Kick-off: sanding robot

Job shops that finish castings and welded frames can't keep people on hand sanding. They want a six-axis industrial robot arm on its own pedestal, with a compliant sanding head. We plan 1,200 a year.

What it must do:
- Carry 6 kg at the flange, sanding head included, with 1,422 mm of reach from the swivel axis to the wrist centre.
- Swing through at least 300° at the base. Base, shoulder and elbow reach 180°/s, the wrist axes 360°/s.
- Repeat within ±0.1 mm.
- Press on the work with a set force of up to 80 N, within 10%, while the surface wanders by 25 mm, on upright faces too.
- Use the abrasives that customers stock: 20 x 406 mm belts and 150 mm flap discs with a 22.23 mm bore.

Where it stands:
- Shoulder axis 800 to 1,000 mm above a concrete floor, on a bolted footprint of at most 500 mm square. Plugs may overhang at the rear.
- At most 230 kg in all, since customers place it with a 250 kg hoist.
- Abrasive dust all day, two shifts, 0 to 40 °C. Protection to IP54.

What it must fit:
- Tool face to ISO 9409-1-40-4-M6.
- Some customers have their own stands, so the arm's foot takes four M16 on a 260 mm square.
- Our existing control cabinet, with 200 V servo amplifiers and 24 V brake outputs, and shop air at 6 bar.

Works cost: $12,000 for arm, pedestal and head, without the cabinet.

We are a mid-sized machine builder with turning, milling, grinding, sheet metal and welding in house. Outside we can call on forges, iron and aluminium foundries of every kind, plastics and rubber moulders, extruders, stampers, printing bureaus, platers, and the usual makers of drives, bearings and pneumatics.

# The design

**What the arm has to hold**

The reach comes first. I put the shoulder 150 mm out from the swivel, make the lower arm 614 long, and set the forearm 155 above the elbow and 640 long. That gives 150 + 614 + √(640² + 155²) = 1,422 mm. With the shoulder 450 above the foot, a 450 mm pedestal puts it at 900.

The hard case for the wrist is an upright face, with the tool held level. Tool and wrist then weigh on the bend axis with an estimated 19.5 N m. The belt's nose ends up 238 mm to the side of the flange axis and 124 square to that, so its lever is 268 mm at the worst twist. At 80 N that adds 0.268 x 80 = 21 N m, so weight and push ask 41 of J5 or J4. The belt's drag comes on top.

**Pressing without a force loop**

The arm could press through a force sensor, but every correction would then move the links. A spring is simpler. To stay within 10% of 80 N over 25 mm it would need a rate of 16 / 25 = 0.64 N/mm, so 125 mm of preload, and its force couldn't be set by program. I use a low-friction air cylinder of 25 bore and 30 stroke: 491 mm² at 2 bar is 98 N wherever the piston stands. A second regulator feeds the rod side and carries the head's weight.

The offset nose tips the moving plate with 21 N m. Two 12 mm rods take it, each in two ball bushes 63 apart: 21,400 / 63 / 2 = 170 N a bush, rated at about 410. Weight and drag come on top, so the bushes' life has to be worked out. A rubber bellows keeps dust off them.

Payload decides the sanders. Each right-angle air motor weighs under 0.6 kg, and an electric one of 300 W would be heavier by a kilogram or so. The whole head is estimated at 5.9 kg even with pockets milled in bar, disc and float plate.

**Gears and motors**

Three arc minutes of backlash, ordinary for a planetary gearbox, is 1.2 mm at full reach, and nothing takes it up on the swivel. J1 to J3 therefore get cycloidal reducers, whose own angular contact bearings carry the links. J4 to J6 get strain-wave gears, which are light; the one at J4 is hollow for the wires.

- J1: 1.3 kW through 121:1, 395 N m rated and 1,029 peak. I estimate 510 J at full speed and reach, so 2 x 510 / 3.84² = 69 kg m², and 0.26 s to reach 220°/s.
- J2: 1.5 kW through 141:1, 538 rated, for an estimated 475 held.
- J3: 750 W through 121:1, 167 rated, for an estimated 161 held.
- J4 and J5: 0.64 N m motors through 115:1 at 70% give 51.5, against 41 for weight and push and about 9 for the belt's drag. 100:1 would give only 45. The motors' pulleys are smaller for it: 31 teeth to 44 before J4's 81:1, and 26 to 30 before J5's 100:1. J4's gear is an SHG, since an SHF of its size may carry only 47 on average.
- J6: 7 N m rated. The belt's pull, 0.47 / 0.020 = 23 N at 124 mm, asks 2.9.

J2 turns its motor at 200 / 6 x 141 = 4,700 rpm of 6,000; J5 at 360 / 6 x 115.4 = 6,920 of 7,000.

**Where the weight goes**

A lower arm forked round the elbow would need a second bearing and get in the way of folding. The parts beyond the elbow weigh about 35 kg, and their overhang puts only some 30 N m on the reducer's bearings, or 50 with the tool bent sideways, of the 882 that an RV-20E allows. One side is enough, bowed outward so that the elbow's side cover swings past.

The beam is hollow with 6 mm walls. Solid, it would be about 20 kg heavier, over half of what is left below 230 kg, and would ask 60 N m more of J2, which has 63 to spare.

The wrist motors could sit behind the elbow and drive through nested shafts. That would spare J3 about 2.25 x 9.81 x 0.435 = 10 N m, but it adds long tubes, gears and bearings and fills the passage for the wires. At this cost aim I lay two flat motors across the forearm and run a toothed belt down each cheek.

J3's 6 N m of margin settles the outer material. It equals 1.4 kg at the middle of the forearm casting, 0.44 m out, and the same casting in iron would add more than twice that. From the elbow outward the castings are A356. Base, turret and lower arm are ductile iron, which is cheap, stiff and bends before it breaks.

**Shapes for the foundry**

At 1,200 a year, sand casting suits the three iron pieces. Elbow, forearm and wrist need closed rooms, and sand cores don't survive high-pressure die casting, so they are poured in gravity dies round cores. This asks for draft, stock on the seats and thick roots near a riser; the wall behind the wrist fork is 14 mm for that reason. The fork's two cheeks are bored in one set-up, and so are J4's two seats; the wrist's sides are bored about one datum bore.

Shafts, sleeves and the flange are turned. Plates that carry motors are laser cut, with slots that tension the belts. The pedestal is a 200 mm square hollow section of 6 mm wall between two plates, welded, with the seats for the arm's foot faced afterwards. It needs no pattern.

**Getting wires round 340°**

The swivel turns ±170°. The reducer's centre holds the input pinion, so the harness can't go up there without a larger hollow gear. I lay it round the base's stem as an upright loop that rolls in a greased plastic trough, with its upper strand on a lined shelf. From the turret it hangs past the shoulder, climbs under a cover on the lower arm and follows J4 through the hollow gear. One 8 mm air hose runs with it to a valve block on the elbow; the tool's lines start there and hang from a strap.

The swivel ends on a soft steel bar with a urethane sleeve. At 1,029 N m it sees 5.7 kN, 46 mm above its seat. That is about 170 MPa in 25 mm of S355, which yields at about 345, so it stays elastic. In a runaway it bends and is renewed.

**Putting it together and opening it again**

The J1 reducer is bolted under the turret and the harness clipped below it. The turret is lowered into the base and the carrier bolted from below. This unit is bolted to the pedestal. Then come the swivel's motor, the shoulder's reducer and motor, the lower arm and the elbow. The forearm's four neck screws are reached by a straight key through holes that rubber plugs close. The wrist is built on a bench and slid into the fork. The toothed belts and the forearm's plugs are behind screwed covers. Every gear has grease ports except J4's, which comes greased, and a backup cell can be plugged in before the old one comes off.

**Check against the brief**

- Payload: not shown yet. J3 holds 161 of 167 N m, too close for an estimate, and needs the stronger reducer named below. The head uses nearly all of the 6 kg, so it has to be weighed.
- Reach: met, 1,422 mm. Swing: met, 340°.
- Speeds: met by the drives, 200 to 220°/s on the main axes and 360 to 610 at the wrist.
- Repeatability: to be tested. On a bare seat the J5 cup would slip above 47 N m, by about 0.5 mrad before its pins bear, 0.5 x 0.42 = 0.21 mm at the belt's nose. A diamond-coated friction shim lies under it, to hold J5's peak of 70 N m. That takes a friction of 0.15 x 70 / 47 = 0.22. Between steel faces such shims usually reach 0.4 or more, which would hold 47 x 0.4 / 0.15 = 125 N m; on the casting it has to be tested.
- Force of 80 N: met on work below the tool, where J5 sees 21 + 9 N m and the push relieves J3; missed as continuous work on upright faces with the forearm level. There push and drag can add 9 and 24 to J3's 161, over its 167. The drive's peak covers that, and a bent elbow avoids it. For continuous work J3 needs a reducer rated well above 161 + 9 + 24 = 194; its size and its seat in the elbow have to be worked out. At J4 and J5 weight and push ask 41, and the belt's drag can add 23 x 0.42 x 238 / 268 = 9 at the worst twist. That makes 50, and the drives give 0.64 x 115 x 0.7 = 51.5 N m, with little to spare. Their amplifiers are set to peak at 2.3 A for J4 and 2.15 A for J5. At 0.4 N m an ampere J4 then sees 0.4 x 2.3 x 115 x 0.7 = 74 N m, and J5's gear and cup no more than 70. The weight and drag behind the 50 have to be measured, and the strain-wave gears' life and J2's load under push, drag and added weight worked out. The 10%: to be tested. Float: met, 30 mm.
- Abrasives: met. The belt's wheels, 40 and 19 mm and 156 apart, measure 405 mm round, and the sprung arm takes up the rest. The disc's hub is 22.2 mm.
- Shoulder height: met, 900 mm. Footprint: met, 420 mm square, with the plugs overhanging.
- Mass: met, 193 kg by estimate.
- IP54 and 0 to 40 °C over two shifts: to be tested. Lip seals, gaskets and a felt ring at the swivel are there for the dust.
- Tool face and foot pattern: met, four M6 on a 40 mm circle and four M16 on a 260 mm square. Cabinet: 200 V and 24 V agree; its amplifiers' currents, encoder inputs, tool signals and safe axis limits have to be asked of you. Shop air: not shown. One sander runs at a time, and the hoses leave it an estimated 5 bar of the 6 it is rated for, so its pressure and power under load have to be measured.
- Cost: not costed. Belts instead of nested shafts, iron inboard, and a welded pedestal serve it, but quotes for drives and castings must settle the $12,000 before release.

Some weak spots stay open. The harness loop tightens to about 35 mm where its hose asks for 40, because the base is low. It needs a hose made for 35 or a taller base. The tool's hoses bend too sharply with J5 folded right back and twist too far at a full turn of J6, so programs must stay short of both. A torn hose whips, so with the head on, axis limits in the cabinet must hold J5 and J6 short of both. Their angles have to be found on the first head, by turning each joint slowly with the air off until a hose reaches its smallest bend or begins to wring. Both joints work the same hoses, so J6's limits have to hold at every angle left to J5. A full-speed runaway would damage the hardened stop pins of J2 and J3, and at J1 the base must be inspected afterwards. The J2 and J3 pins must be of soft steel that bends like J1's bar, in a size and length to be worked out from the runaway and from what their seats bear, since J3's is in aluminium.

The model that follows has neither these softer pins nor J3's stronger reducer, nor a hose made for the loop. The pins and the angles of the axis limits hold up its release for safety, the reducer, the loop's hose and the quotes for the brief.

design.py (build123d, millimetres) builds the pieces and their assembly, and ends with product, the parts list, where each made piece names the folder of its shop programs. Part 1 of 5:

FILE: design.py
"""Six-axis industrial arm, 6 kg at 1,422 mm, on its pedestal, with a compliant sanding head.
Each link has its own frame: X ahead, Y to the robot's left, Z up, as when the arm stands upright."""
import math
from bisect import bisect
from functools import cache
from itertools import accumulate
from typing import NamedTuple

from build123d import *


# ---- Axes
SHOULDER_OUT, SHOULDER_UP, LOWER_ARM, ELBOW_OFFSET, FOREARM, FLANGE_OUT = 150, 450, 614, 155, 640, 95
POSE = {"J1": 12, "J2": 26, "J3": 21, "J4": -5, "J5": 65, "J6": 0}
TRAVEL = {"J1": (-170, 170), "J2": (-90, 155), "J3": (-160, 85), "J4": (-180, 180), "J5": (-135, 135), "J6": (-360, 360)}
ANGLE = {**POSE, "J3": POSE["J3"] - POSE["J2"]}  # each joint against the link before it
PEDESTAL_HIGH = 450
DRAFT, DIE_DRAFT = 1.5, 2.5
PLAY, TIGHT, LEAD = 0.03, 0.02, 0.5  # off the shaft of a pilot; interference of a bearing seat; lead-in chamfer
SNUG = 0.01  # interference of a miniature bearing in its housing
SLIDE, SHIM = 0.01, 0.5  # play of the one ring of each bearing that slides (g5); a shim, chosen at assembly from 0.2 to 1
GLUED = 0.02  # play of a pin or bush that is set in retaining compound
CUT = Mode.SUBTRACT

# ---- Metric screws: pitch, clearance hole, head of ISO 4762, key, counterbore
METRIC = {3: (0.5, 3.4, 5.5, 2.5, 6), 4: (0.7, 4.5, 7, 3, 7.5), 5: (0.8, 5.5, 8.5, 4, 9.5), 6: (1, 6.6, 10, 5, 11), 8: (1.25, 9, 13, 6, 15),
          10: (1.5, 11, 16, 8, 18), 12: (1.75, 13.5, 18, 10, 20), 16: (2, 18, 24, 14, 32)}


def on_x(x=0, y=0, z=0, way=1):
    return Plane((x, y, z), (0, 1, 0), (way, 0, 0))


def on_y(y=0, x=0, z=0, way=1):
    return Plane((x, y, z), (1, 0, 0), (0, way, 0))


def on_z(z=0, x=0, y=0, way=1):
    return Plane((x, y, z), (1, 0, 0), (0, 0, way))


def polar(radius, angle):
    return radius * math.cos(math.radians(angle)), radius * math.sin(math.radians(angle))


def circle_of(count, across, start=0):
    return [polar(across / 2, start + 360 * k / count) for k in range(count)]


def corners(u, v):
    return [(u, v), (-u, v), (-u, -v), (u, -v)]


def oblong(u0, u1, v0, v1, radius=0):
    return [(u0, v0, radius), (u1, v0, radius), (u1, v1, radius), (u0, v1, radius)]


def square(half, radius=0):
    return oblong(-half, half, -half, half, radius)


def disc(u, v, radius):
    return oblong(u - radius, u + radius, v - radius, v + radius, radius)


def sector(inner, outer, start, end):
    """A part of a ring, between two angles."""
    half = (end - start) / 6
    rim = lambda r: [polar(r, start), *((*polar(r / math.cos(math.radians(half)), start + k * half), r) for k in (1, 3, 5)), polar(r, end)]
    return [*rim(outer), *rim(inner)[::-1]]


def bends(points):
    """Each corner (u, v) or (u, v, radius) of an outline as its start, middle, end and centre."""
    out = []
    for before, corner, after in zip(points[-1:] + points[:-1], points, points[1:] + points[:1]):
        at, radius = Vector(*corner[:2]), sum(corner[2:])
        a, b = (Vector(*before[:2]) - at).normalized(), (Vector(*after[:2]) - at).normalized()
        if not radius:
            out.append((at, at, at, None))
            continue
        half, way = math.radians(a.get_angle(b)) / 2, (a + b).normalized()
        centre = at + way * (radius / math.sin(half))
        out.append((at + a * (radius / math.tan(half)), centre - way * radius, at + b * (radius / math.tan(half)), centre))
    return out


def anticlockwise(points):
    return points if sum(a[0] * b[1] - b[0] * a[1] for a, b in zip(points, points[1:] + points[:1])) > 0 else points[::-1]


def grown(points, by):
    """The outline moved outward, or inward if by is negative."""
    points, out = anticlockwise(points), []
    for before, corner, after in zip(points[-1:] + points[:-1], points, points[1:] + points[:1]):
        at = Vector(*corner[:2])
        a, b = (at - Vector(*before[:2])).normalized(), (Vector(*after[:2]) - at).normalized()
        at += Vector(a.Y + b.Y, -a.X - b.X) * (by / (1 + a.dot(b)))
        out.append((at.X, at.Y, sum(corner[2:]) and max(corner[2] + by * math.copysign(1, a.cross(b).Z), 0)))
    return out


def sketch(points, plane=Plane.XY):
    """A closed outline of lines and corner radii."""
    turns, edges = bends(points), []
    for (start, middle, end, centre), following in zip(turns, turns[1:] + turns[:1]):
        if centre is not None:
            edges.append(Edge.make_three_point_arc(start, middle, end))
        if (following[0] - end).length > 1e-6:
            edges.append(Edge.make_line(end, following[0]))
    face = Face(Wire(edges))
    return plane * (face if face.normal_at().Z > 0 else -face)


def chamfered(steps):
    """A half section of corners (diameter, height) or (diameter, height, chamfer), with the chamfers worked in."""
    out = []
    for before, corner, after in zip(steps[-1:] + steps[:-1], steps, steps[1:] + steps[:1]):
        for other in (before, after) if corner[2:] else (corner,):
            share = corner[2] / math.hypot((other[0] - corner[0]) / 2, other[1] - corner[1]) if corner[2:] else 0
            out.append((corner[0] + (other[0] - corner[0]) * share, corner[1] + (other[1] - corner[1]) * share))
    return out


def turned(steps, plane=Plane.XY, mode=Mode.ADD, radii=False):
    """Revolves a half section about the plane's normal. A corner's third number is a chamfer, or with radii a radius."""
    points = [(d / 2, *rest) for d, *rest in (steps if radii else chamfered(steps))]
    revolve(sketch(points, Plane(plane.origin, plane.x_dir, -plane.y_dir)), Axis(plane.origin, plane.z_dir), mode=mode)


def ring(outside, inside, start, end, chamfer=0):
    edge = (chamfer,) if chamfer else ()
    return [(inside, start), (outside, start, *edge), (outside, end, *edge), (inside, end)]


def prism(points, plane, start, end, mode=Mode.ADD, taper=0):
    extrude(sketch(points, plane.offset(start)), end - start, taper=taper, mode=mode)


def drafted(points, plane, back, ahead, mode=Mode.ADD):
    """An outline on the parting plane, drawn out to both sides with draft."""
    for amount in (back, ahead):
        extrude(sketch(points, plane), amount, taper=DRAFT, mode=mode)


def seat(*steps):
    """The half section of a stepped bore below its face, from (diameter, depth) pairs, with a lead-in."""
    points = [(0, 0), (steps[0][0] + 2 * LEAD, 0), (steps[0][0], -LEAD)]
    for (d, depth), inner in zip(steps, [*steps[1:], (0,)]):
        points += [(d, -depth), (inner[0], -depth)]
    return points


class Holes(NamedTuple):
    """Plain holes that go down from a plane."""
    plane: Plane
    spots: list
    d: float
    depth: float
    through: bool = False
    point: float = 140


class Bolts(NamedTuple):
    """A screwed joint. The plane is the tapped face and looks toward the heads, which bear grip above it, sunk by sink; wall: tapped through so much;
    spare: the pitches by which a blind hole is tapped past its screw."""
    plane: Plane
    spots: list
    size: int
    length: float
    grip: float
    sink: float = 0
    wall: float = 0
    spare: float = 2

    @property
    def pitch(self):
        return METRIC[self.size][0]

    @property
    def thread(self):
        return self.wall or self.length - self.grip + self.spare * self.pitch

    @property
    def drilled(self):
        return self.thread + self.spare * self.pitch

    def on(self, frame):
        return self._replace(plane=Plane(Location(frame) * self.plane.location))

    def places(self, frame=Location()):
        return [frame * self.plane.location * Pos(u, v, self.grip) for u, v in self.spots]

    def threads(self):
        point = lambda *p: [round(c, 3) for c in self.plane.from_local_coords(p)]
        return [{"male": False, "d": self.size, "pitch": self.pitch, "from": point(u, v, 0), "to": point(u, v, -self.thread)} for u, v in self.spots]


def pattern(steps, plane, spots, mode=CUT):
    """One revolved feature at each spot of a plane."""
    with BuildPart(mode=Mode.PRIVATE) as feature:
        turned(steps)
    add([plane.location * Pos(u, v) * feature.part for u, v in spots], mode=mode)


def point_of(d, angle=140):
    return d / 2 / math.tan(math.radians(angle / 2))


def drill(*sets):
    for h in sets:
        pattern([(0, 0), (h.d, 0), (h.d, -h.depth), (0, -h.depth - (0 if h.through else point_of(h.d, h.point)))], h.plane, h.spots)


def tap(*sets):
    for b in sets:
        core = b.size - b.pitch
        floor = [(0, -b.wall)] if b.wall else [(core, -b.thread), (core, -b.drilled), (0, -b.drilled - point_of(core))]
        pattern([(0, 0), (b.size, 0), (b.size, -b.thread), *floor], b.plane, b.spots)


def clear(*sets):
    for b in sets:
        hole, bore = METRIC[b.size][1], METRIC[b.size][4]
        top = [(bore, b.grip), (bore, b.grip + b.sink)] if b.sink else []
        pattern([(0, 0), (hole, 0), (hole, b.grip), *top, (0, b.grip + b.sink)], b.plane, b.spots)


# ---- Flowing bodies, lofted through rows (x, y0, y1, z0, z1, fullness) and parted at z = 0
def section(x, y0, y1, z0, z1, n, slope):
    y, half, edges = (y0 + y1) / 2, (y1 - y0) / 2, []
    for high in (z1, z0):
        lean = min(slope * abs(high), 0.6 * half)
        turns = [k * math.pi / 400 for k in range(401)]
        rise = [abs(math.sin(t)) ** (2 / n) if 0 < k < 400 else 0 for k, t in enumerate(turns)]
        fine = [Vector(x, y + (half - lean * r) * math.copysign(abs(math.cos(t)) ** (2 / n), math.cos(t)), high * r) for t, r in zip(turns, rise)]
        run = [0, *accumulate((b - a).length for a, b in zip(fine, fine[1:]))]
        spots = [(bisect(run, s := run[-1] * k / 12) - 1, s) for k in range(1, 12)]
        points = [fine[0], *(fine[i] + (fine[i + 1] - fine[i]) * ((s - run[i]) / (run[i + 1] - run[i])) for i, s in spots), fine[-1]]
        ways = [Vector(0, -lean, way * high).normalized() * (run[-1] / 12) for way in (1, -1)]
        edges.append(Edge.make_spline(points, ways, parameters=list(range(13)), scale=False))
    return Wire(edges)


def even(rows, count=16):
    """Rows at even steps, on curves that pass through the given ones and never overshoot them."""
    steps = [math.hypot(b[0] - a[0], max(abs(v - u) for u, v in zip(a[1:5], b[1:5]))) for a, b in zip(rows, rows[1:])]
    rates = [[(v - u) / h for u, v in zip(a, b)] for a, b, h in zip(rows, rows[1:], steps)]
    slopes = [rates[0], *([2 * p * q / (p + q) if p * q > 0 else 0 for p, q in zip(a, b)] for a, b in zip(rates, rates[1:])), rates[-1]]
    out = []
    for i in range(count):
        s, k = i * sum(steps) / (count - 1), 0
        while k < len(steps) - 1 and s > steps[k]:
            s, k = s - steps[k], k + 1
        t, h = s / steps[k], steps[k]
        out.append([(1 + 2 * t) * (1 - t) ** 2 * a + t * (1 - t) ** 2 * h * p + t * t * (3 - 2 * t) * b + t * t * (t - 1) * h * q
                    for a, b, p, q in zip(rows[k], rows[k + 1], slopes[k], slopes[k + 1])])
    return out


def flowing(rows, plane, wall=0, mode=Mode.ADD):
    """Lofts the rows along the plane's X; with wall, the room inside them."""
    if wall:
        near = [(rows[max(k - 1, 0)], rows[min(k + 1, len(rows) - 1)]) for k in range(len(rows))]
        rows = [(r[0], *(r[i] + wall * math.hypot(1, (b[i] - a[i]) / (b[0] - a[0])) * (1 if i % 2 else -1) for i in range(1, 5)), r[5]) for r, (a, b) in zip(rows, near)]
    add(Solid.make_loft([plane * section(*r, math.tan(math.radians(2 * DRAFT))) for r in even(rows)]), mode=mode)


BASE = Pos(0, 0, PEDESTAL_HIGH) * Rot(0, 0, 180)
TURRET = BASE * Rot(0, 0, ANGLE["J1"])
ARM = TURRET * Pos(SHOULDER_OUT, 0, SHOULDER_UP) * Rot(0, ANGLE["J2"], 0)
ELBOW = ARM * Pos(0, 0, LOWER_ARM) * Rot(0, ANGLE["J3"], 0)
ROLL = ELBOW * Pos(0, 0, ELBOW_OFFSET) * Rot(ANGLE["J4"], 0, 0)
FORE = ROLL * Pos(FOREARM, 0, 0)
WRIST = FORE * Rot(0, ANGLE["J5"], 0)
TWIST = WRIST * Rot(ANGLE["J6"], 0, 0)
TOOL = TWIST * Pos(FLANGE_OUT, 0, 0) * Rot(0, -90, 0)  # Z points back into the flange


class Cycloid(NamedTuple):
    """A two-stage cycloidal reducer. Its flange bears on z = 0, and its carrier looks toward +z."""
    flange: float
    thick: float
    pilot: float
    back: float
    nose: float
    carrier: float
    out: float
    bore: float
    case_bolts: Bolts
    carrier_bolts: Bolts

    @property
    def seat(self):
        return self.back + 2


class Servo(NamedTuple):
    """An AC servo with brake and encoder. Its flange bears on z = 0, and its shaft looks toward +z."""
    frame: float
    corner: float
    ear: float
    pilot: float
    spigot: float
    shaft: float
    stub: float
    body: float
    brake: tuple
    encoder: tuple
    bolts: Bolts
    sockets: tuple  # power, encoder: radius of the mouth, z, size
    facing: float = 0
    boxed: bool = False  # its brake sits in a square housing, with a box for the leads


# ---- Drives: cycloidal reducers of sizes 40, 80 and 20, their carriers tapped to these patterns by their maker; 110, 80 and 60 frame servos
MOTOR_BACK, CARRIER_PILOT, STOCK, CAP_CORNER = 40, 5, 3, 12
CORD, GROOVE_DEEP, GROOVE_WIDE, FACE_RING, CASE_RING, SPIGOT_RING, RACE = 2, 1.5, 2.7, 60, -6, 4.2, 12
RING_LEAD, RING_SLOPE, CASE_SLOPE = 2.5, 14, 20  # length of an O-ring's lead-in, and its angle for a motor and for a reducer
SWIVEL_GEAR = Cycloid(190, 24, 160, 20, 44, 135, 56, 36, Bolts(on_z(), circle_of(16, 175, 11.25), 8, 40, 24), Bolts(on_z(56), circle_of(6, 108), 12, 35, 18, 4))
SHOULDER_GEAR = SWIVEL_GEAR._replace(flange=189, back=18, carrier=140)  # ordered with the swivel's six M12, which hold 2,600 N m by friction
ELBOW_GEAR = Cycloid(145, 20, 124, 22, 36, 105, 43, 30, Bolts(on_z(), circle_of(16, 135, 11.25), 6, 35, 20), Bolts(on_z(43), circle_of(6, 84), 10, 30, 16, 4))
SWIVEL_SERVO = Servo(110, 146, 10, 95, 7, 19, 40, 105, (104, 42), (76, 32), Bolts(on_z(way=-1), circle_of(4, 130, 45), 8, 20, 10), ((64, -126, 26), (50, -164, 20)))
SHOULDER_SERVO = SWIVEL_SERVO._replace(body=112, brake=(104, 40), encoder=(76, 30), boxed=True)
ELBOW_SERVO = Servo(80, 104, 8, 70, 7, 16, 35, 90, (76, 38), (60, 32), Bolts(on_z(way=-1), circle_of(4, 90, 45), 6, 16, 8), ((47, -50, 16), (47, -72, 16)))
ROLL_SERVO = Servo(60, 80, 6, 50, 3, 11, 18, 58, (56, 30), (44, 24), Bolts(on_z(way=-1), circle_of(4, 70, 45), 4, 10, 6, wall=4), ((27, -94, 18), (27, -105, 18)), 30)
WRIST_SERVO = Servo(60, 80, 6, 50, 3, 8, 11.5, 47, (56, 24), (44, 24), Bolts(on_z(way=-1), circle_of(4, 70, 45), 4, 10, 6, wall=4), ((26, -76, 18), (26, -87, 18)), 40)
BEND_SERVO = WRIST_SERVO._replace(body=ROLL_SERVO.body, encoder=(44, 20), sockets=((30, -72, 18), (26, -87, 18)))
RATIO = {"J1": -121, "J2": 141, "J3": -121, "J4": 81, "J5": -100, "J6": -50}
TURRET_UNDER, SHOULDER_FACE, ELBOW_FACE = 167, -65, -70
TABLE_FACE = on_z(TURRET_UNDER, way=-1)
J1_SEAT = TABLE_FACE.rotated((0, 0, -45))
J2_SEAT = on_y(SHOULDER_FACE, SHOULDER_OUT, SHOULDER_UP, -1)
J3_SEAT = on_y(ELBOW_FACE, way=-1)
J2_HUB = on_y(SHOULDER_FACE, way=-1)
J3_HUB = on_y(ELBOW_FACE, 0, LOWER_ARM, -1)


def races(gear):
    return -gear.back, gear.nose - 6 - RACE


def vent(gear):
    """The grease port in the wall between motor and reducer."""
    return Bolts(on_z(-MOTOR_BACK, way=-1), [(0, 12 - gear.pilot / 2)], 6, 8, 0, wall=MOTOR_BACK - gear.seat)


def inlet(gear):
    """The grease port in the hub on the carrier."""
    return Bolts(on_z(gear.out + gear.carrier_bolts.grip + 2), [(0, 0)], 6, 6, 0, wall=gear.carrier_bolts.grip + 2)


# ---- Pedestal
TOP_PLATE, TOP_THICK, FLOOR_PLATE, FLOOR_THICK, HAND_HOLE = square(160, 10), 24, square(210, 20), 20, 140
COLUMN, COLUMN_WALL, COLUMN_CORNER = 200, 6, 12
ANCHORS = Holes(on_z(FLOOR_THICK), corners(175, 175), 22, FLOOR_THICK, True)
TOP_TOOLING = Holes(on_z(1), circle_of(4, 240), 6.6, TOP_THICK + 1, True)

# ---- Base: four M16 on a 260 square; one round and one diamond locating pin, 12 g6
DRUM, DRUM_RIM, BASE_TOP, BASE_WALL, BASE_FLOOR, STEM = 298, 314, 165, 7, 10, 154
BOX_BACK, BOX_HALF, BOX_TOP, POST_TOP, FOOT_SEAT, WASHER = -215, 96, 128, 188, 16, 3
FOOT = [(153, 0), (149, 150, 14), (-149, 150, 14), (-153, 0), (-149, -150, 14), (149, -150, 14)]
FOOT_BOLTS = Bolts(on_z(), corners(130, 130), 16, 40, FOOT_SEAT + WASHER, wall=TOP_THICK)
FOOT_HOLES = FOOT_BOLTS._replace(grip=FOOT_SEAT, sink=4)
FOOT_PINS = Holes(on_z(way=-1), [(100, 136), (100, -136)], 12, 19, True)
FOOT_TOOLING = Holes(on_z(way=-1), [(-100, 136), (-100, -136), (136, 100), (136, -100)], 6.6, 22, True)
PIN_SEATS = Holes(Plane.XY, FOOT_PINS.spots, FOOT_PINS.d, 16)
STEM_TOP = TURRET_UNDER - SWIVEL_GEAR.out
STEM_TOOLING = Holes(on_z(STEM_TOP + 8), circle_of(6, 108, 45), 6.6, 28, True)
PLATE_THICK, PLATE_MID = 6, 64
PLATE_FACE = on_x(BOX_BACK, 0, PLATE_MID, -1)  # u to the left, v downward
PLATE_BOLTS = Bolts(PLATE_FACE, [*corners(86, 52), (0, 52), (0, -52)], 4, 12, PLATE_THICK)
PLATE_OUTLINE = oblong(-92, 92, -59, 59, 4)
PLATE_OUT = PLATE_FACE.offset(PLATE_THICK)
PLATE_IN = on_x(BOX_BACK, 0, PLATE_MID)  # u to the left, v upward
SOCKETS, SOCKET_HIGH, SOCKET_BACK, HOOD_HIGH = ((-56, 41.5), (56, 51.5)), 28, 13, 70  # place and half the screw pitch of heavy-duty sizes 10B (signals) and 16B (power)
SOCKET_BOLTS = Bolts(PLATE_OUT, [(y + u, v) for y, half in SOCKETS for u, v in corners(16, half)], 4, 10, 5, wall=PLATE_THICK)
AIR_INLET = (-20, 31)
BOARD, BOARD_AT, BOARD_HOLES, BOARD_THICK, STANDOFF = (56, 40), (0, 20), corners(24, 16), 1.6, 12
BOARD_FACE = PLATE_IN.offset(STANDOFF - PLATE_THICK)
BOARD_BOLTS = Bolts(BOARD_FACE, [(BOARD_AT[0] + u, BOARD_AT[1] + v) for u, v in BOARD_HOLES], 3, 6, BOARD_THICK)
EARTH = Bolts(PLATE_IN, [(26, -36)], 4, 6, 0.8, wall=PLATE_THICK)
EARTH_FACE, EARTH_BAR, EARTH_WAYS, EARTH_PITCH = Plane((*polar(91, 240), 18), (*polar(1, 330), 0), (0, 0, 1)), oblong(-40, 40, -4.5, 4.5), 9, 6
EARTH_BAR_BOLTS = Bolts(EARTH_FACE, [(-34, 0), (34, 0)], 5, 16, 8, wall=18)
# The harness rolls round the stem in an upright loop, in a greased plastic trough too narrow for its strands to pass each other.
# Where the bend never comes, a lined shelf carries the upper strand
LOOP_AT, DRUM_BORE, GLIDE, TAPE = 155, DRUM - 2 * BASE_WALL, 1.5, 0.5
SHELF_SPAN, SHELF_INNER, SHELF_TOP = (LOOP_AT + 20, LOOP_AT + 120), 104, 135
SHELF_GLIDE, TAPE_SPAN = (SHELF_INNER, DRUM_BORE / 2 - 4), (LOOP_AT - 20, SHELF_SPAN[1])
TROUGH_SPAN, TROUGH_SIDES, TROUGH_ENDS, TROUGH_WALL, TROUGH_ROUND, TROUGH_DRAFT = (LOOP_AT - 228, TAPE_SPAN[0]), (108.5, 133.5), (BASE_FLOOR + 1.5, 157), 2.5, 9, 0.7
TROUGH_MOUTH = (2, 10)  # flared, to let the turret's clip pass
TROUGH_EAR, TROUGH_SEAT, TROUGH_MID = 10, 24, sum(TROUGH_SIDES) / 2  # the ears in degrees
TROUGH_PADS = [on_z(TROUGH_ENDS[0], *polar(TROUGH_MID, LOOP_AT - a)) for a in (85, 165)]
TROUGH_BOLTS = Bolts(on_z(TROUGH_SEAT), [polar(93, TROUGH_SPAN[0] - TROUGH_EAR / 2), polar(93, TROUGH_SPAN[1] + TROUGH_EAR / 2)], 5, 8, TROUGH_WALL, wall=TROUGH_SEAT)
GLIDE_LIP = (30, 40, 6)  # radius, angle and straight end of the lip that leads the strand onto the shelf
# Grease goes in under the swivel's reducer, by a pipe through the drum, and leaves above it
GREASE_AT, GREASE_HIGH, GREASE_PIPE = 238, STEM_TOP - 10, 8  # the drilling passes between a carrier bolt and a tooling hole
GREASE_PORT = Bolts(Plane((*polar(STEM / 2, GREASE_AT), GREASE_HIGH), (0, 0, 1), (*polar(1, GREASE_AT), 0)), [(0, 0)], 6, 6, 0)
GREASE_WAYS = (Holes(GREASE_PORT.plane.offset((DRUM - STEM) / 2), [(0, 0)], GREASE_PIPE + 0.5, BASE_WALL + 1, True), Holes(GREASE_PORT.plane, [(0, 0)], 5, 66, point=118))
GREASE_RISER = Holes(on_z(STEM_TOP), [polar(13, GREASE_AT)], 8, 14)
RIM_SEAL, RIM_GROOVE = (304, 294), 3  # a felt ring wipes the turret's table
ZERO_PIN, ZERO_KEY, ZERO_AT = 6, 4, {"J1": -65, "J2": -20, "J3": 60}  # a pin or key passes both links of a joint at these angles, and at 0 in J4 to J6
J1_ZERO = (Holes(on_z(162), [polar(172, ZERO_AT["J1"])], ZERO_PIN, 16), Holes(TABLE_FACE, [(172, 0)], ZERO_PIN, 30, True))
BUFFER, BUFFER_HIGH, STOP_PIN, STOP_SUNK, STOP_BOSS = 30, 22, 20, 28, 19.5  # the stops meet 1 to 4 degrees past the ends of travel
# The swivel's stop is a bar of soft steel, held in the floor and the roof of the box. A runaway at full speed and reach, 510 J with the rotor, bends it over the roof
# by 25 degrees, 17 mm at the dog, with 37 kN at most: 230 MPa in the dog, 170 of pressure in the roof. The base is ductile, and the bent bar is drawn out upward and renewed
STOP_BAR, STOP_SPIGOT, STOP_PLAY, STOP_ROOF, STOP_FLOOR = 25, 16, 0.1, 131, 24
J1_STOP = Holes(on_z(STOP_ROOF), [(-180, 0)], STOP_BAR, 14, True)
STOP_SOCKET = Holes(on_z(STOP_FLOOR), J1_STOP.spots, STOP_SPIGOT, 17)
STOP_STEPS = [(0, 8), (STOP_SPIGOT - STOP_PLAY, 8, 1), (STOP_SPIGOT - STOP_PLAY, STOP_FLOOR), (STOP_BAR - STOP_PLAY, STOP_FLOOR, 1), (STOP_BAR - STOP_PLAY, BASE_TOP, LEAD),
              (STOP_PIN - GLUED, BASE_TOP), (STOP_PIN - GLUED, BASE_TOP + BUFFER_HIGH, 1), (0, BASE_TOP + BUFFER_HIGH)]

# ---- Turret
UPRIGHT = Plane((0, 0, 0), (0, 0, 1), (0, 1, 0))
SCOOP = [(174, -147, 150, -148, 128, 2), (230, -145, 160, -148, 122, 2.1), (280, -140, 186, -148, 119, 2.2),
         (340, -130, 218, -144, 117, 2.3), (400, -120, 237, -138, 115, 2.4), (480, -110, 244, -130, 113, 2.4)]
SCOOP_RIM = [(-21, 500), (-17, 450), (25, 372, 120), (68, 322, 50), (200, 316), (200, 500)]
SCOOP_BACK = [(-200, 206), (-120, 206, 30), (-45, 332, 30), (55, 345, 30), (100, 500), (-200, 500)]
SCOOP_RIGHT = [(-200, 204), (-52, 204, 15), (-22, 284, 15), (160, 294, 120), (300, 330), (300, 500), (-200, 500)]
SCOOP_WALL, TABLE, TABLE_TOP, BOSS, BOSS_RIM = 7, 318, 181, 208, -15
WEB, WEB_Y = [(66, 175), (64, 300, 30), (52, 430), (260, 430), (260, 175)], (-62, -51)
CROSS_WALL, CROSS_X = [(-56, 175), (125, 175), (125, 312), (50, 316, 60), (-17, 378), (-56, 378)], (80, 88)  # closes web and front wall to a box under the shoulder
CABLE_SLOT, SLOT_AT, LOOP_END = oblong(105, 133, -36, 36, 13), 212, 185
APRON, APRON_HOLE, APRON_THICK = oblong(99, 139, -42, 42, 19), oblong(108, 130, -28, 14, 11), 1.5  # closes the slot round the harness
ZERO_LUG = oblong(14, 42, 90, 118, 4)
J2_ZERO = (Holes(J2_SEAT, [polar(112, 75)], ZERO_PIN, 28, True), Holes(on_y(-69), [polar(112, -75 - ZERO_AT["J2"])], ZERO_PIN, 14))
SIDE_RIB, SIDE_RIB_FACE = [(67, 178), (78, 178), (9, 294, 4), (1, 289, 4)], 127
SIGHT_HOLE = oblong(-20, 20, 210, 234, 10)
J2_STOP, J2_STOP_BOSS = Holes(J2_SEAT, [polar(124, 237.5)], STOP_PIN, STOP_SUNK), 23.5  # the buffer stands 5 clear of the arm's cast skirt

# ---- Lower arm
ALONG = Plane((0, 0, 0), (0, 0, 1), (-1, 0, 0))
BEAM = [(-30, -135, -110, -66, 66, 3), (20, -162, -100, -84, 84, 3), (80, -196, -104, -76, 76, 3.5), (140, -220, -130, -62, 62, 4), (220, -229, -148, -56, 56, 4),
        (320, -230, -150, -53, 53, 4), (420, -228, -148, -51, 51, 4), (490, -210, -128, -54, 54, 4), (545, -180, -106, -60, 60, 3.5),
        (600, -150, -100, -66, 66, 3), (645, -125, -104, -48, 48, 3)]
BEAM_WALL, SKIRT_GAP, SKIRT_WALL, ARM_PAD = 6, 3, 6, -233
SKIRTS = ((J2_HUB, SHOULDER_GEAR, 208), (J3_HUB, ELBOW_GEAR, 164))
CORE_HOLES, CORE_HOLE = (210, 390), 44
ARM_LUG = oblong(-150, -126, 162, 180, 4)
ARM_SMALL_LUG, FRONT_PAD, FRONT_PAD_FACE = oblong(-166, -146, 330, 350, 4), oblong(-215, -161, 296, 352, 14), 56
COVER_SPAN, COVER_HALF, COVER_INSIDE, COVER_HIGH, COVER_SHEET = (195, 435), 42, 25, 31, 1.5
ARM_FACE = on_y(ARM_PAD, way=-1)
ARM_COVER_BOLTS = Bolts(ARM_FACE, [(x, z) for x in (-36, 36) for z in (210, 315, 420)], 4, 8, COVER_SHEET)
ARM_EARTH = Bolts(ARM_FACE, [(16, 290)], 4, 6, 0.8, wall=11)
STOP_FACE = 43  # the shoulder's lugs meet the buffer with a radial face at this angle
ELBOW_LUG = oblong(-107, -93, LOWER_ARM - 100, LOWER_ARM - 70, 4)  # section of the elbow's stop lugs; the buffer meets their upper face

# ---- Elbow housing
BARREL = [(0, 88, 226, -70, 70, 4), (60, 84, 226, -71, 72, 3.6), (120, 83, 226, -72, 73, 2.8), (160, 85, 224, -71, 72, 2.2), (183, 91, 219, -64, 64, 2), (205, 103, 207, -52, 52, 2)]
CHIN, CHIN_PLANE = [(0, -82, 82, -60, 56, 5), (70, -78, 80, -64, 59, 5), (140, -68, 68, -66, 66, 5), (190, -52, 45, -60, 60, 4), (212, -34, 25, -46, 46, 3)], Plane.XZ.rotated((0, -47, 0))
ELBOW_BOSS, POCKET, POCKET_FACE, ELBOW_WALL, REAR, NOSE = 172, 140, 62, 7, -5, 200
REAR_OUTLINE = [(0, 91), (92, 94, 42), (92, 230, 42), (0, 233), (-92, 230, 42), (-92, 94, 42)]
REAR_FACE = on_x(REAR, 0, ELBOW_OFFSET, -1)  # u to the left, v downward
NOSE_FACE = on_x(NOSE, 0, ELBOW_OFFSET)
REAR_COVER, REAR_DEEP, SHELL, SHELL_SEAT = oblong(-92, 92, -77, 63, 42), 130, 4, 6
REAR_BOLTS = Bolts(REAR_FACE, [(u, v - 7) for u, v in corners(36, 62)], 5, 16, SHELL_SEAT)
RING_BOLTS = Bolts(on_y(POCKET_FACE), circle_of(4, 154, 45), 4, 12, 5, 12)
MOTOR_SEAL = [(74.2, 8), (84, 8), (84, 13), (79, 13.5), (88, 16), (88, 17), (86, 17), (74.2, 14.5)]  # a V-ring stretched onto the brake, its lip under the motor ring
SIDE_FACE, SIDE_OUTLINE, BLISTER = on_y(-76, way=-1), oblong(60, 184, 110, 196, 24), oblong(74, 170, 111, 195, 20)
SIDE_BOLTS = Bolts(SIDE_FACE, [(122 + u, 153 + v) for u, v in corners(55.5, 18)], 4, 12, 5)
GLAND_FACE = Plane((122, -103, 138), (1, 0, 0), (0, *polar(1, 215)))
J3_STOP = Holes(J3_SEAT.offset(14), [polar(101, 52.5)], STOP_PIN, STOP_SUNK)
J3_ZERO = (Holes(J3_STOP.plane, [polar(104, 10)], ZERO_PIN, 12), Holes(on_y(-93, 0, LOWER_ARM), [polar(104, ZERO_AT["J3"] - 10)], ZERO_PIN, 14, True))
ELBOW_POSTS = ((J3_STOP.spots[0], STOP_BOSS), (J3_ZERO[0].spots[0], 9))
VALVE_FACE = on_z(232, 95)
VALVE_BOLTS = Bolts(VALVE_FACE, [(-30, 0), (30, 0)], 5, 16, 8)
VALVE_OUTLETS = [Plane(VALVE_FACE.from_local_coords((x, 20, 22)), (1, 0, 0), (0, 1, 0)) for x in (17, 3, -14)]
VALVE_MAIN = Plane(VALVE_FACE.from_local_coords((8, -20, 22)), (1, 0, 0), (0, -1, 0))
VALVE_PORTS = list(zip((*VALVE_OUTLETS, VALVE_MAIN), (5, 5, 10, 10)))
AIR_WAY = Holes(VALVE_FACE, [(0, 0)], 25, 18, True)
SPARE_PAD, SPARE_BOLTS = oblong(-11, 11, -24, 24, 6), Bolts(on_y(76, 135, 150), [(0, -13), (0, 13)], 4, 6, 0)  # for the user's brackets
REAR_RIDGE, REAR_SLOPE = 46, 12  # the front of the rear flange falls away from the parting
FLANGE_SPARES = SPARE_BOLTS._replace(plane=Plane((REAR_RIDGE, 0, 0), (0, 0, 1), (*polar(1, REAR_SLOPE), 0)), spots=[(136, -82), (147, -82)])
USER_FACE = Plane((REAR - 30, 92 - 30 * math.tan(math.radians(DIE_DRAFT)), 168), (0, 0, 1), (*polar(1, 90 + DIE_DRAFT), 0))
USER_HOLE = Holes(Plane(REAR_FACE.location.inverse() * USER_FACE.location).offset(1), [(0, 0)], 16, SHELL + 2, True)  # M16 x 1.5
GLAND_HOLE = Holes(GLAND_FACE, [(0, 0)], 25, 6, True)  # M25 x 1.5

# ---- J4: hollow strain-wave unit of size 20, 6814 bearing, S3M belt
ROLL_SEAT, ROLL_RECESS, ROLL_PILOT, ROLL_OUT, BULKHEAD, ROLL_BEARING, ROLL_END, ROLL_CENTRES, ROLL_PLATE = 27, 94, 75, 62, 10, 178, 203, 51.4, 4
ROLL_BOLTS = Bolts(on_x(ROLL_SEAT, way=-1), circle_of(8, 84, 22.5), 4, 16, 7, wall=BULKHEAD)
SHAFT_BOLTS = Bolts(on_x(ROLL_OUT), circle_of(8, 60), 4, 16, 8)
NECK_BOLTS = Bolts(on_x(ROLL_END), circle_of(4, 60, 45), 6, 20, 10)
NECK_PIN = [(0, 30)]
NOSE_SEAT = ((90 - TIGHT, NOSE - ROLL_BEARING), (84, 32))
ROLL_SHAFT = [(45, ROLL_OUT, LEAD), (70, ROLL_OUT, LEAD), (70, 70), (42, 70), (42, 174), (74, 174), (74, ROLL_BEARING - 0.3), (70 - SLIDE, ROLL_BEARING - 0.3), (70 - SLIDE, ROLL_END, 1),
              (30, ROLL_END, LEAD), (30, 199), (22, 199), (22, 90), (19, 90), (19, 68, LEAD), (45, 68)]
KEY_WAYS = Holes(on_x(ROLL_END), SHAFT_BOLTS.spots, 5, ROLL_END - ROLL_SHAFT[4][1], True)  # a key reaches the rear screws through these; one takes the dowel
CABLE_TUBE = [(16, -1, LEAD), (20, -1, LEAD), (20, 68), (19.03, 68), (19.03, 88, LEAD), (16, 88, LEAD)]
# The motor's plate leaves the gear's pulley and both spans open: slid inward, it lets the belt slip on by hand. The gland plate follows once the belt is tight.
ROLL_PLATE_BOLTS, ROLL_SLOT_PLAY = Bolts(REAR_FACE, [(u - 56, v) for u, v in corners(11, 36)], 4, 12, ROLL_PLATE), 3
GLAND_PLATE_BOLTS = ROLL_PLATE_BOLTS._replace(spots=[(52, 36), (52, -36)])
ROLL_PLATE_OUTLINE = [(-82, -31, 4), (-76, -43, 4), (-34, -43, 4), (-20, -30, 4), (-20, 30, 4), (-34, 43, 4), (-76, 43, 4), (-82, 31, 4)]
GLAND_PLATE = [(-15, -15, 10), (32, -15, 8), (44, -43, 4), (62, -43, 4), (73, -31, 4), (73, 31, 4), (62, 43, 4), (44, 43, 4), (32, 15, 8), (-15, 15, 10)]
ROLL_GLAND = (56, 10)
ROLL_MOTOR = on_x(REAR - ROLL_PLATE, -ROLL_CENTRES, ELBOW_OFFSET)
BELT_PITCH, BELT_WIDE, BELT_THICK, GROOVE, GROOVE_SUNK, BELT_LEAD = 3, 6, 1.2, 2, 0.2, 0.8
ROLL_TEETH, ROLL_MOTOR_TEETH, WRIST_TEETH, BEND_MOTOR_TEETH = 44, 31, 30, 26  # J4 and J5 come to 115:1 with their gears
ROLL_TIP, ROLL_MOTOR_TIP, WRIST_TIP, BEND_MOTOR_TIP = (round(teeth * BELT_PITCH / math.pi - 0.76, 2) for teeth in (ROLL_TEETH, ROLL_MOTOR_TEETH, WRIST_TEETH, BEND_MOTOR_TEETH))
ROLL_PULLEY = [(30, 1, 0.3), (ROLL_TIP, 1, BELT_LEAD), (ROLL_TIP, 9), (45, 9), (45, 16, 0.3), (30, 16, 0.3)]
ROLL_MOTOR_PULLEY = [(11, -5.5, 0.3), (26, -5.5, 0.3), (26, -0.5), (38, -0.5), (38, 1), (ROLL_MOTOR_TIP, 1), (ROLL_MOTOR_TIP, 9, BELT_LEAD), (11, 9, 0.3)]
ROLL_GRUBS = (Bolts(on_x(22.5, 0, 12.5), [(0, 0)], 3, 6, 0, wall=8), Bolts(on_x(13, 0, -3), [(0, 0)], 3, 6, 0, wall=8))
ROLL_TRACK, WRIST_TRACK, FLAT = (1, 9), (55, 62), 0.5

# ---- Forearm
FORE_HALF, FORE_HIGH, FORE_BACK, FORK_HALF, FORK_ROOT, SIDE_WALL, NECK_WAY = 50, 46, -300, 39.5, -108, 8, 22
FORK_WALL = 14  # behind the fork; in the die it feeds the right cheek's root from the riser on the left one
NECK_ROOT = ROLL_END - FOREARM
NECK = [(0, NECK_ROOT - 8), (92, NECK_ROOT - 3), (92, NECK_ROOT + 11, 2), (82, NECK_ROOT + 12, 2), (89, -310), (0, -300)]
FLUTE = [(14, 14, 5), (60, 12), (60, 60), (12, 60)]
SIDES = {1: on_y(FORE_HALF), -1: on_y(-FORE_HALF, way=-1)}
NECK_NOTCHES, NOTCH_DEEP = [oblong(NECK_ROOT + 10, NECK_ROOT + 21, v, v + 45, 5.2) for v in (10.5, -55.5)], 34.5  # seats of the neck bolts
DRIVER_WAYS = [Holes(on_x(x), NECK_BOLTS.spots, 8, 18, True) for x in (FORK_ROOT + 2, FORE_BACK - 28)]  # a straight key reaches the neck bolts from the fork
WAY_PLUG, WAY_PLUGS = 6, (FORK_ROOT - 6, FORE_BACK - 41)
J4_ZERO = ((NOSE_FACE, 48, 62, 4), (on_x(NECK_ROOT, way=-1), -50, -41, 6))  # face, span and depth of a notch for the zeroing key
GASKET, GASKET_FREE, LID_LAND = 1, 1.5, 7  # closed-cell NBR sponge; the cover seats on a land round each screw, which sets the squeeze
LID_HIGH, LID_WALL, LID_SEAT, LID_TAPER = 18, 3, 4.5, 6
LID_SPOTS = [(-28 - 68 * k, v) for v in (39.5, -39.5) for k in range(5)]
LID_BOLTS = Bolts(on_z(), LID_SPOTS, 4, 12, GASKET + LID_SEAT)
MOTOR_AT = {1: -156, -1: -255}  # belts S3M-396 and S3M-600
MOTOR_PLATE, MOTOR_PLATE_THICK, SLOT_PLAY = oblong(-47, 47, -30, 30, 4), 4, 1.5
MOTOR_PLATE_BOLTS = Bolts(on_z(), corners(40, 24), 4, 12, MOTOR_PLATE_THICK)
WINDOWS = {1: ((-189, -123), (-325, -212)), -1: ((-288, -222), (-202, -128))}


def motor_face(side):
    return on_y(side * FORE_HALF, MOTOR_AT[side], way=side)


# ---- Wrist: strain-wave set of size 17 and unit of size 14, 6810 bearings, mitre gears
WRIST_HALF, WRIST_ROUND, WRIST_FRONT, CAP_END, CUP_SEAT, TWIST_SEAT, TWIST_OUT, GEAR_BORE = 38, 90, 65, 89, 21, 58, 82, 26
CUP_SHIM = 0.1  # a diamond-coated friction shim between the casting and the bend gear's cup
WRIST_NOSE = [(0, -41), (40, -40, 18), (40, 40, 18), (0, 41), (-40, 40, 18), (-40, -40, 18)]
CAP_OUTLINE = oblong(-WRIST_HALF, WRIST_HALF, -40, 40, 17)
SLEEVE_SEAL, TRUNNION_SEAL = (65, 75, 7), (55, 65, 5)  # lip seals between the fork's gaps and the cheek bearings, on hardened and ground tracks
CHEEK_BEARING = FORK_HALF + TRUNNION_SEAL[2]
CHEEK_BOSS, BOSS_FACE = 80, on_y(-CHEEK_BEARING - 7, way=-1)
CHEEK_FACES, CHEEK_SEATS = {1: SIDES[1], -1: BOSS_FACE}, {1: ((66, 13),), -1: ((65 - TIGHT, 14),)}  # both go right through, to be bored in line from the left
BEND_SEAT = (SLEEVE_SEAL[1:], (68, 9), (65 - TIGHT, 16), (60, WRIST_HALF - CUP_SEAT + CUP_SHIM))
CROSS_SEAT = ((GEAR_BORE, 34), (10, WRIST_HALF + CUP_SEAT))  # the 10 bore centres the cup, and is the datum for the seats round it
TWIST_BORE = ((73.4, WRIST_FRONT - TWIST_SEAT), (38, 21), (GEAR_BORE, 61))
CAP_INSIDE, CAP_SEAL = ((73, 6), (56, 18)), ((62, 5), (54, 6))
SLEEVE_BOLTS = Bolts(SIDES[1], [spot for k, spot in enumerate(circle_of(12, 73)) if k not in (5, 7)], 3, 10, 3)  # none under the belt's spans
RETAINER_BOLTS = Bolts(BOSS_FACE, circle_of(4, 72.5), 3, 8, 2)
SPLINE_BOLTS = Bolts(on_y(40), circle_of(16, 54), 3, 16, 9.8)
CUP_BOLTS = Bolts(on_y(CUP_SEAT - CUP_SHIM), circle_of(6, 19, 30), 5, 20, 11.5 + CUP_SHIM)  # 5.5 N m each in the casting: on a bare seat they would hold 47 N m by friction
# The clamp's stem centres the cup, so both its dowels are diamond pins: pressed in with their lands along the bolt circle, they leave the holes' distance free
CUP_PIN_AT, CUP_PIN_SUNK = 120, 6.2
CUP_PIN_LONG, CUP_PIN_SHANK, CUP_PIN_HEAD, CUP_PIN_DIAMOND = 10, 6, 2.99, [(1.25, 0), (0, 2.5), (-1.25, 0), (0, -2.5)]
CUP_PINS = Holes(on_y(CUP_SEAT), circle_of(2, 21.5, CUP_PIN_AT), 3, 7)  # two dowels keep the cup from creeping, and take what friction leaves of the peak
CARTRIDGE_BOLTS = Bolts(on_z(44), circle_of(4, 32, 45), 3, 10, 3.5)
TRUNNION_BOLTS = Bolts(on_y(-WRIST_HALF, way=-1), circle_of(4, 38, 45), 4, 16, 8, 6)
TWIST_BOLTS = Bolts(on_x(TWIST_SEAT), circle_of(8, 65, 22.5), 4, 16, 7)
CAP_BOLTS = Bolts(on_x(WRIST_FRONT), corners(28.5, 30), 4, 20, 12, 12)
CAP_VENT = Bolts(on_z(38.5, 81, 16), [(0, 0)], 4, 6, 0, 2)  # closes the way by which old grease leaves the twist gear
CAP_WAY = Holes(CAP_VENT.plane, CAP_VENT.spots, 3.3, 18)
FLANGE_BOLTS = Bolts(on_x(TWIST_OUT), circle_of(6, 23), 4, 8, 2.8, 10.2)
JOURNAL, HOUSED, INNER_RING, PILOT_BEARING = 8 - SLIDE, 16 - SNUG, 10.5, 27  # seats of the 688 bearings, what may bear on their inner rings, place of the 685
PILOT_SHIM = (10.8, 8.5)  # under the 685's outer ring: it takes the wave generator's pull into the cup, and leaves the shaft 0.02 to 0.05 of end play
CUP_CLAMP = [(0, 17), (10 - SLIDE, 17, 0.3), (10 - SLIDE, 25), (28, 25, 0.3), (28, 32.5, 0.3), (11 + SLIDE, 32.5, 0.3), (11 + SLIDE, PILOT_BEARING - SHIM), (6, PILOT_BEARING - SHIM), (6, 25), (0, 25)]  # its stem centres the cup, and plugs the bore between the grease rooms
LONG_SPACER, SHORT_SPACER = (ring(INNER_RING, 8.1, 21, end) for end in (47, 40))  # carry the end screw's pull past the balls; ground 0.03 longer than the housing's shoulders lie apart
J5_ZERO = [Holes(plane, [polar(36.25, 45)], ZERO_KEY, deep, through) for plane, deep, through in ((BOSS_FACE, 14, True), (on_y(-WRIST_HALF, way=-1), 8, False))]
ZERO_PLUG = [(0, -12), (ZERO_KEY + 0.4, -12, LEAD), (ZERO_KEY + 0.4, 0), (7, 0), (7, 2, LEAD), (0, 2)]
J6_ZERO = ((on_x(CAP_END), 33, 44, 2), (on_x(FLANGE_OUT), 22, 30, 4))
MITRE_PORTS = [Bolts(on_z(way * 45.5, 0, -10, way), [(0, 0)], 6, 8, -0.5) for way in (1, -1)]  # grease goes in at one and out at the other
MITRE_WAYS = [Holes(port.plane, port.spots, 5, 35) for port in MITRE_PORTS]
BEND_VENT = MITRE_PORTS[1].on(Pos(0, 20))  # grease from the bend cap's port passes the teeth and the cup, and leaves here
BEND_DRAIN, BEND_WAY = Holes(on_y(CUP_SEAT), [(0, 22)], 4, 12), Holes(BEND_VENT.plane, BEND_VENT.spots, 5, 26, point=118)
BEND_PORT, TWIST_PORT = Bolts(on_y(53), [(20, 0)], 3, 5, 0, wall=6.5), Bolts(on_x(CAP_END), [(0, 0)], 6, 8, -1, wall=9)

SLEEVE = [(46, 22, 0.3), (50 - SLIDE, 22, LEAD), (50 - SLIDE, 29 + SHIM), (54, 29 + SHIM), (54, 30), (SLEEVE_SEAL[0], 30, 0.8), (SLEEVE_SEAL[0], 39), (66 - PLAY, 39 + LEAD), (66 - PLAY, 50), (80, 50), (80, 53, 0.3), (60, 53, LEAD), (60, 40), (46, 40)]
BEND_CAP = [(HOUSED, 46.5, 0.3), (60 - PLAY, 46.5, 0.3), (60 - PLAY, 49.8, 0.3), (47.5, 49.8), (47.5, 53, 0.3), (13, 53), (13, 52), (HOUSED, 52)]
TRUNNION = [(HOUSED, 16, 0.3), (GEAR_BORE - PLAY, 16, LEAD), (GEAR_BORE - PLAY, 38), (TRUNNION_SEAL[0], 38, 1), (TRUNNION_SEAL[0], CHEEK_BEARING, LEAD), (50 - SLIDE, CHEEK_BEARING),
            (50 - SLIDE, 52, LEAD), (HOUSED, 52, 0.3), (HOUSED, 47), (13, 47), (13, 21), (HOUSED, 21)]
CARTRIDGE = [(HOUSED, 16, 0.3), (GEAR_BORE - PLAY, 16, LEAD), (GEAR_BORE - PLAY, 44), (37.8, 44), (37.8, 47.5, 0.3), (HOUSED, 47.5, 0.3), (HOUSED, 40), (13, 40), (13, 21), (HOUSED, 21)]
SHAFT_END, KEY, KEY_SUNK, KEYWAY, PULLEY_KEY, CAM_KEY, MITRE_KEY = 61.5, (2, 6), 1.2, 5.4, 57, 42.5, 12.5
BEND_SHAFT = [(0, PILOT_BEARING), (5 - SLIDE, PILOT_BEARING, 0.3), (5 - SLIDE, 32), (6.8, 32), (6.8, 33), (9.5, 33), (9.5, 38), (JOURNAL, 38), (JOURNAL, SHAFT_END, 0.3), (0, SHAFT_END)]
MITRE_TEETH, MITRE_MODULE = 15, 1.5
MITRE_CONE = MITRE_TEETH * MITRE_MODULE / math.sqrt(2)
MITRE_GAP = [(0.78, -2.1), (0.96, -0.75), (1.2, 0), (1.55, 0.75), (2.02, 1.5), (2.3, 1.9)]  # half width and height over the pitch cone, at the heel; the ground flanks are drawn as facets
MITRE_GEAR = [(8, 9.4), (13.4, 9.4), (17.6, 7.3), (24.6, 10.2), (19, 13), (19, 16 - SHIM), (8, 16 - SHIM)]  # the shim behind each gear sets 0.05 to 0.1 of backlash
MITRE_SHAFT = [(0, 8), (11, 8, 0.3), (11, 9.4), (JOURNAL, 9.4), (JOURNAL, SHAFT_END, 0.3), (0, SHAFT_END)]
KEY_FACE, MITRE_SPAN = on_x(4), (0.68, 1.08)
END_BOLT = Bolts(on_z(SHAFT_END), [(0, 0)], 3, 6, 1.5)
WRIST_PULLEY = [(8.02, 52), (10.5, 52), (10.5, 54), (32, 54), (32, 55), (WRIST_TIP, 55), (WRIST_TIP, 62), (8.02, 62)]
BEND_MOTOR_PULLEY = [*WRIST_PULLEY[:5], (BEND_MOTOR_TIP, 55), (BEND_MOTOR_TIP, 62), WRIST_PULLEY[7]]
PULLEY_WASHER, RETAINER = (32, 3.4, 1), (CHEEK_BOSS, 60, 2)

# ---- Tool flange, ISO 9409-1-40-4-M6 with a 50 boss and a 25 recess
TOOL_FLANGE = [(11 - PLAY, 80, 0.3), (11 - PLAY, TWIST_OUT), (50, TWIST_OUT, LEAD), (50, FLANGE_OUT, LEAD), (25, FLANGE_OUT, LEAD), (25, 89), (0, 89), (0, 80)]
TOOL_BOLTS = Bolts(on_z(way=-1), circle_of(4, 40, 45), 6, 14, 6, spare=1.6)  # blind, since the twist gear's grease lies behind the flange
TOOL_PIN = [(-20, 0)]
ON_FLANGE = Pos(FLANGE_OUT, 0, 0) * Rot(0, -90, 0)
FLANGE_PIN, ADAPTER_PIN = Holes(Plane(ON_FLANGE * on_z(way=-1).location), TOOL_PIN, 6, 7), Holes(Plane.XY, TOOL_PIN, 6, 6, True)

# ---- Compliance unit
ADAPTER_END, ADAPTER_HALF, DISC_END, CYLINDER_TOP, CYLINDER_END, GUIDE_END, FLOAT_TOP, BAR_TOP, STROKE = -56, 23, -80, -90, -152, -184, -201, -232, 30
SHANK, SHANK_TOP = 22, -34  # the whole tool hangs in the adapter by this shank and two cross screws
ADAPTER = [(0, 5), (25 - PLAY, 5, LEAD), (25 - PLAY, 0), (52, 0, LEAD), (52, -6), (28, -6), (28, -28), (62, -28), (62, ADAPTER_END), (SHANK, ADAPTER_END, LEAD), (SHANK, SHANK_TOP + 1), (0, SHANK_TOP + 1)]
ADAPTER_BLOCK, ADAPTER_WAYS = square(ADAPTER_HALF, 5), Holes(on_z(ADAPTER_END, way=-1), TOOL_BOLTS.spots, 11, 28, True)
TOOL_ROUND, CUFF_BORE, CUFF, BEAD, BEAD_UNDER, FOLD_END = 114, 96, 9.5, 99, FLOAT_TOP - 1.5, FLOAT_TOP - 4
TOOL_DISC = [(0, SHANK_TOP), (SHANK - PLAY, SHANK_TOP, LEAD), (SHANK - PLAY, ADAPTER_END), (TOOL_ROUND, ADAPTER_END, 4), (TOOL_ROUND, DISC_END, 1), (CUFF_BORE, DISC_END), (CUFF_BORE, CYLINDER_TOP, 1), (0, CYLINDER_TOP)]
DISC_POCKET, FLOAT_POCKETS, FLOAT_POCKET = (88, 50, 15), [oblong(-17, 17, y, y + 34, 10) for y in (9, -43)], 21  # they keep the tool under the payload
# The float plate's top is flat, and stays 2 below the guide block when the piston is drawn right back
FLOAT_PLATE = [(0, FLOAT_TOP), (BEAD, FLOAT_TOP, LEAD), (BEAD, BEAD_UNDER), (CUFF_BORE, BEAD_UNDER), (CUFF_BORE, FOLD_END - CUFF), (106, FOLD_END - CUFF, 1), (106, -226, 1), (76, -226), (76, BAR_TOP), (0, BAR_TOP)]
DISC_BOLTS = Bolts(on_x(SHANK / 2), [(0, -39.5), (0, -50)], 5, 25, 6, 6, SHANK)
SHANK_WAYS = Holes(on_x(ADAPTER_HALF), DISC_BOLTS.spots, METRIC[DISC_BOLTS.size][1], 14, True)
CYLINDER_BOLTS = Bolts(on_z(CYLINDER_TOP, way=-1), corners(14, 14), 5, 90, 80)
GUIDES, GUIDE_ROD, BUSH, GUIDE_TOP, GUIDE_SUNK = [(33.5, 0), (-33.5, 0)], 12, (21, 30), -75, 22  # two bushes 63 apart on each rod take the moment of the overhung sanders
GUIDE_BLOCK = [(way * x, way * y, radius) for way in (1, -1) for x, y, radius in ((19, -20, 4), (46.5, -10.5, 12), (46.5, 10.5, 12), (19, 20, 4))]
GUIDE_GAP, BLOCK_TOP, BRIDGE_END = oblong(-20.5, 20.5, -32, 32), CYLINDER_TOP - 1, CYLINDER_TOP - CYLINDER_BOLTS.grip
GUIDE_WAYS = Holes(on_z(CYLINDER_TOP, way=-1), GUIDES, 14, STROKE + 1, True)
ROD_BOLT = Bolts(on_z(FLOAT_TOP, way=-1), [(0, 0)], 6, 25, 15, 16)
PORTS, PORT_Z, PORT = ((10, 135), (17, 158)), -69, 3  # radius and angle of the cylinder's two ports
GUIDE_STEPS, GUIDE_SOCKET = ring(GUIDE_ROD, 0, FLOAT_TOP - GUIDE_SUNK, GUIDE_TOP, LEAD), ((GUIDE_ROD - PLAY, GUIDE_SUNK),)
BUSH_SEAT, ROD_WAY = (Holes(on_z(BLOCK_TOP), spots, d, BLOCK_TOP - GUIDE_END, True) for spots, d in ((GUIDES, BUSH[0]), ([(0, 0)], 14)))
BLOCK_ENDS = (on_z(BLOCK_TOP), on_z(GUIDE_END, way=-1))
SENSOR_AT, BREATHER_AT, SENSOR_LONG, SENSOR_HIGH = (0, 32), (0, -32), 30, 10
SENSOR_HOLE = Holes(on_z(ADAPTER_END), [SENSOR_AT, BREATHER_AT], 12, ADAPTER_END - CYLINDER_TOP, True)  # M12 x 1, for the sensor and for the bellows' breather
PORT_RISERS = Holes(on_z(CYLINDER_TOP, way=-1), [polar(at, -angle) for at, angle in PORTS], PORT, PORT_Z - CYLINDER_TOP, point=118)
PORT_RING = (4, 1)
PORT_SEATS = Holes(PORT_RISERS.plane, PORT_RISERS.spots, 6, 0.75, True)  # the O-rings between disc and cylinder are squeezed by a quarter
FITTING, FITTING_HIGH = Bolts(Plane.XY, [(0, 0)], 5, 5, 0), 18
FOLDS, FOLD_SLOPE, FOLD_BEND, BELLOWS_WALL = 10, 20, 2, 1  # folds 8 deep: in 60 Shore A they push or pull with under 2 N at the ends of the stroke
BAND, BAND_WORM, BAND_AT = (CUFF_BORE + 2 * BELLOWS_WALL + 1.4, CUFF_BORE + 2 * BELLOWS_WALL - 0.2, 0, 9), (8, 18), 100
PORT_FACES = [Plane((*polar(TOOL_ROUND / 2, angle), PORT_Z), (0, 0, 1), (*polar(1, angle), 0)) for _, angle in PORTS]
PORT_WAYS = [Holes(face, [(0, 0)], 4.2, TOOL_ROUND / 2 - at + 2, point=118) for face, (at, _) in zip(PORT_FACES, PORTS)]

# ---- Sanding head
BAR_HALF, BAR_WIDE, BAR_THICK, HANGER_THICK, HANGER_END, SANDER_Y, SANDER_Z, SANDER_BODY = 125, 38, 18, 12, -334, 80, -314, 38
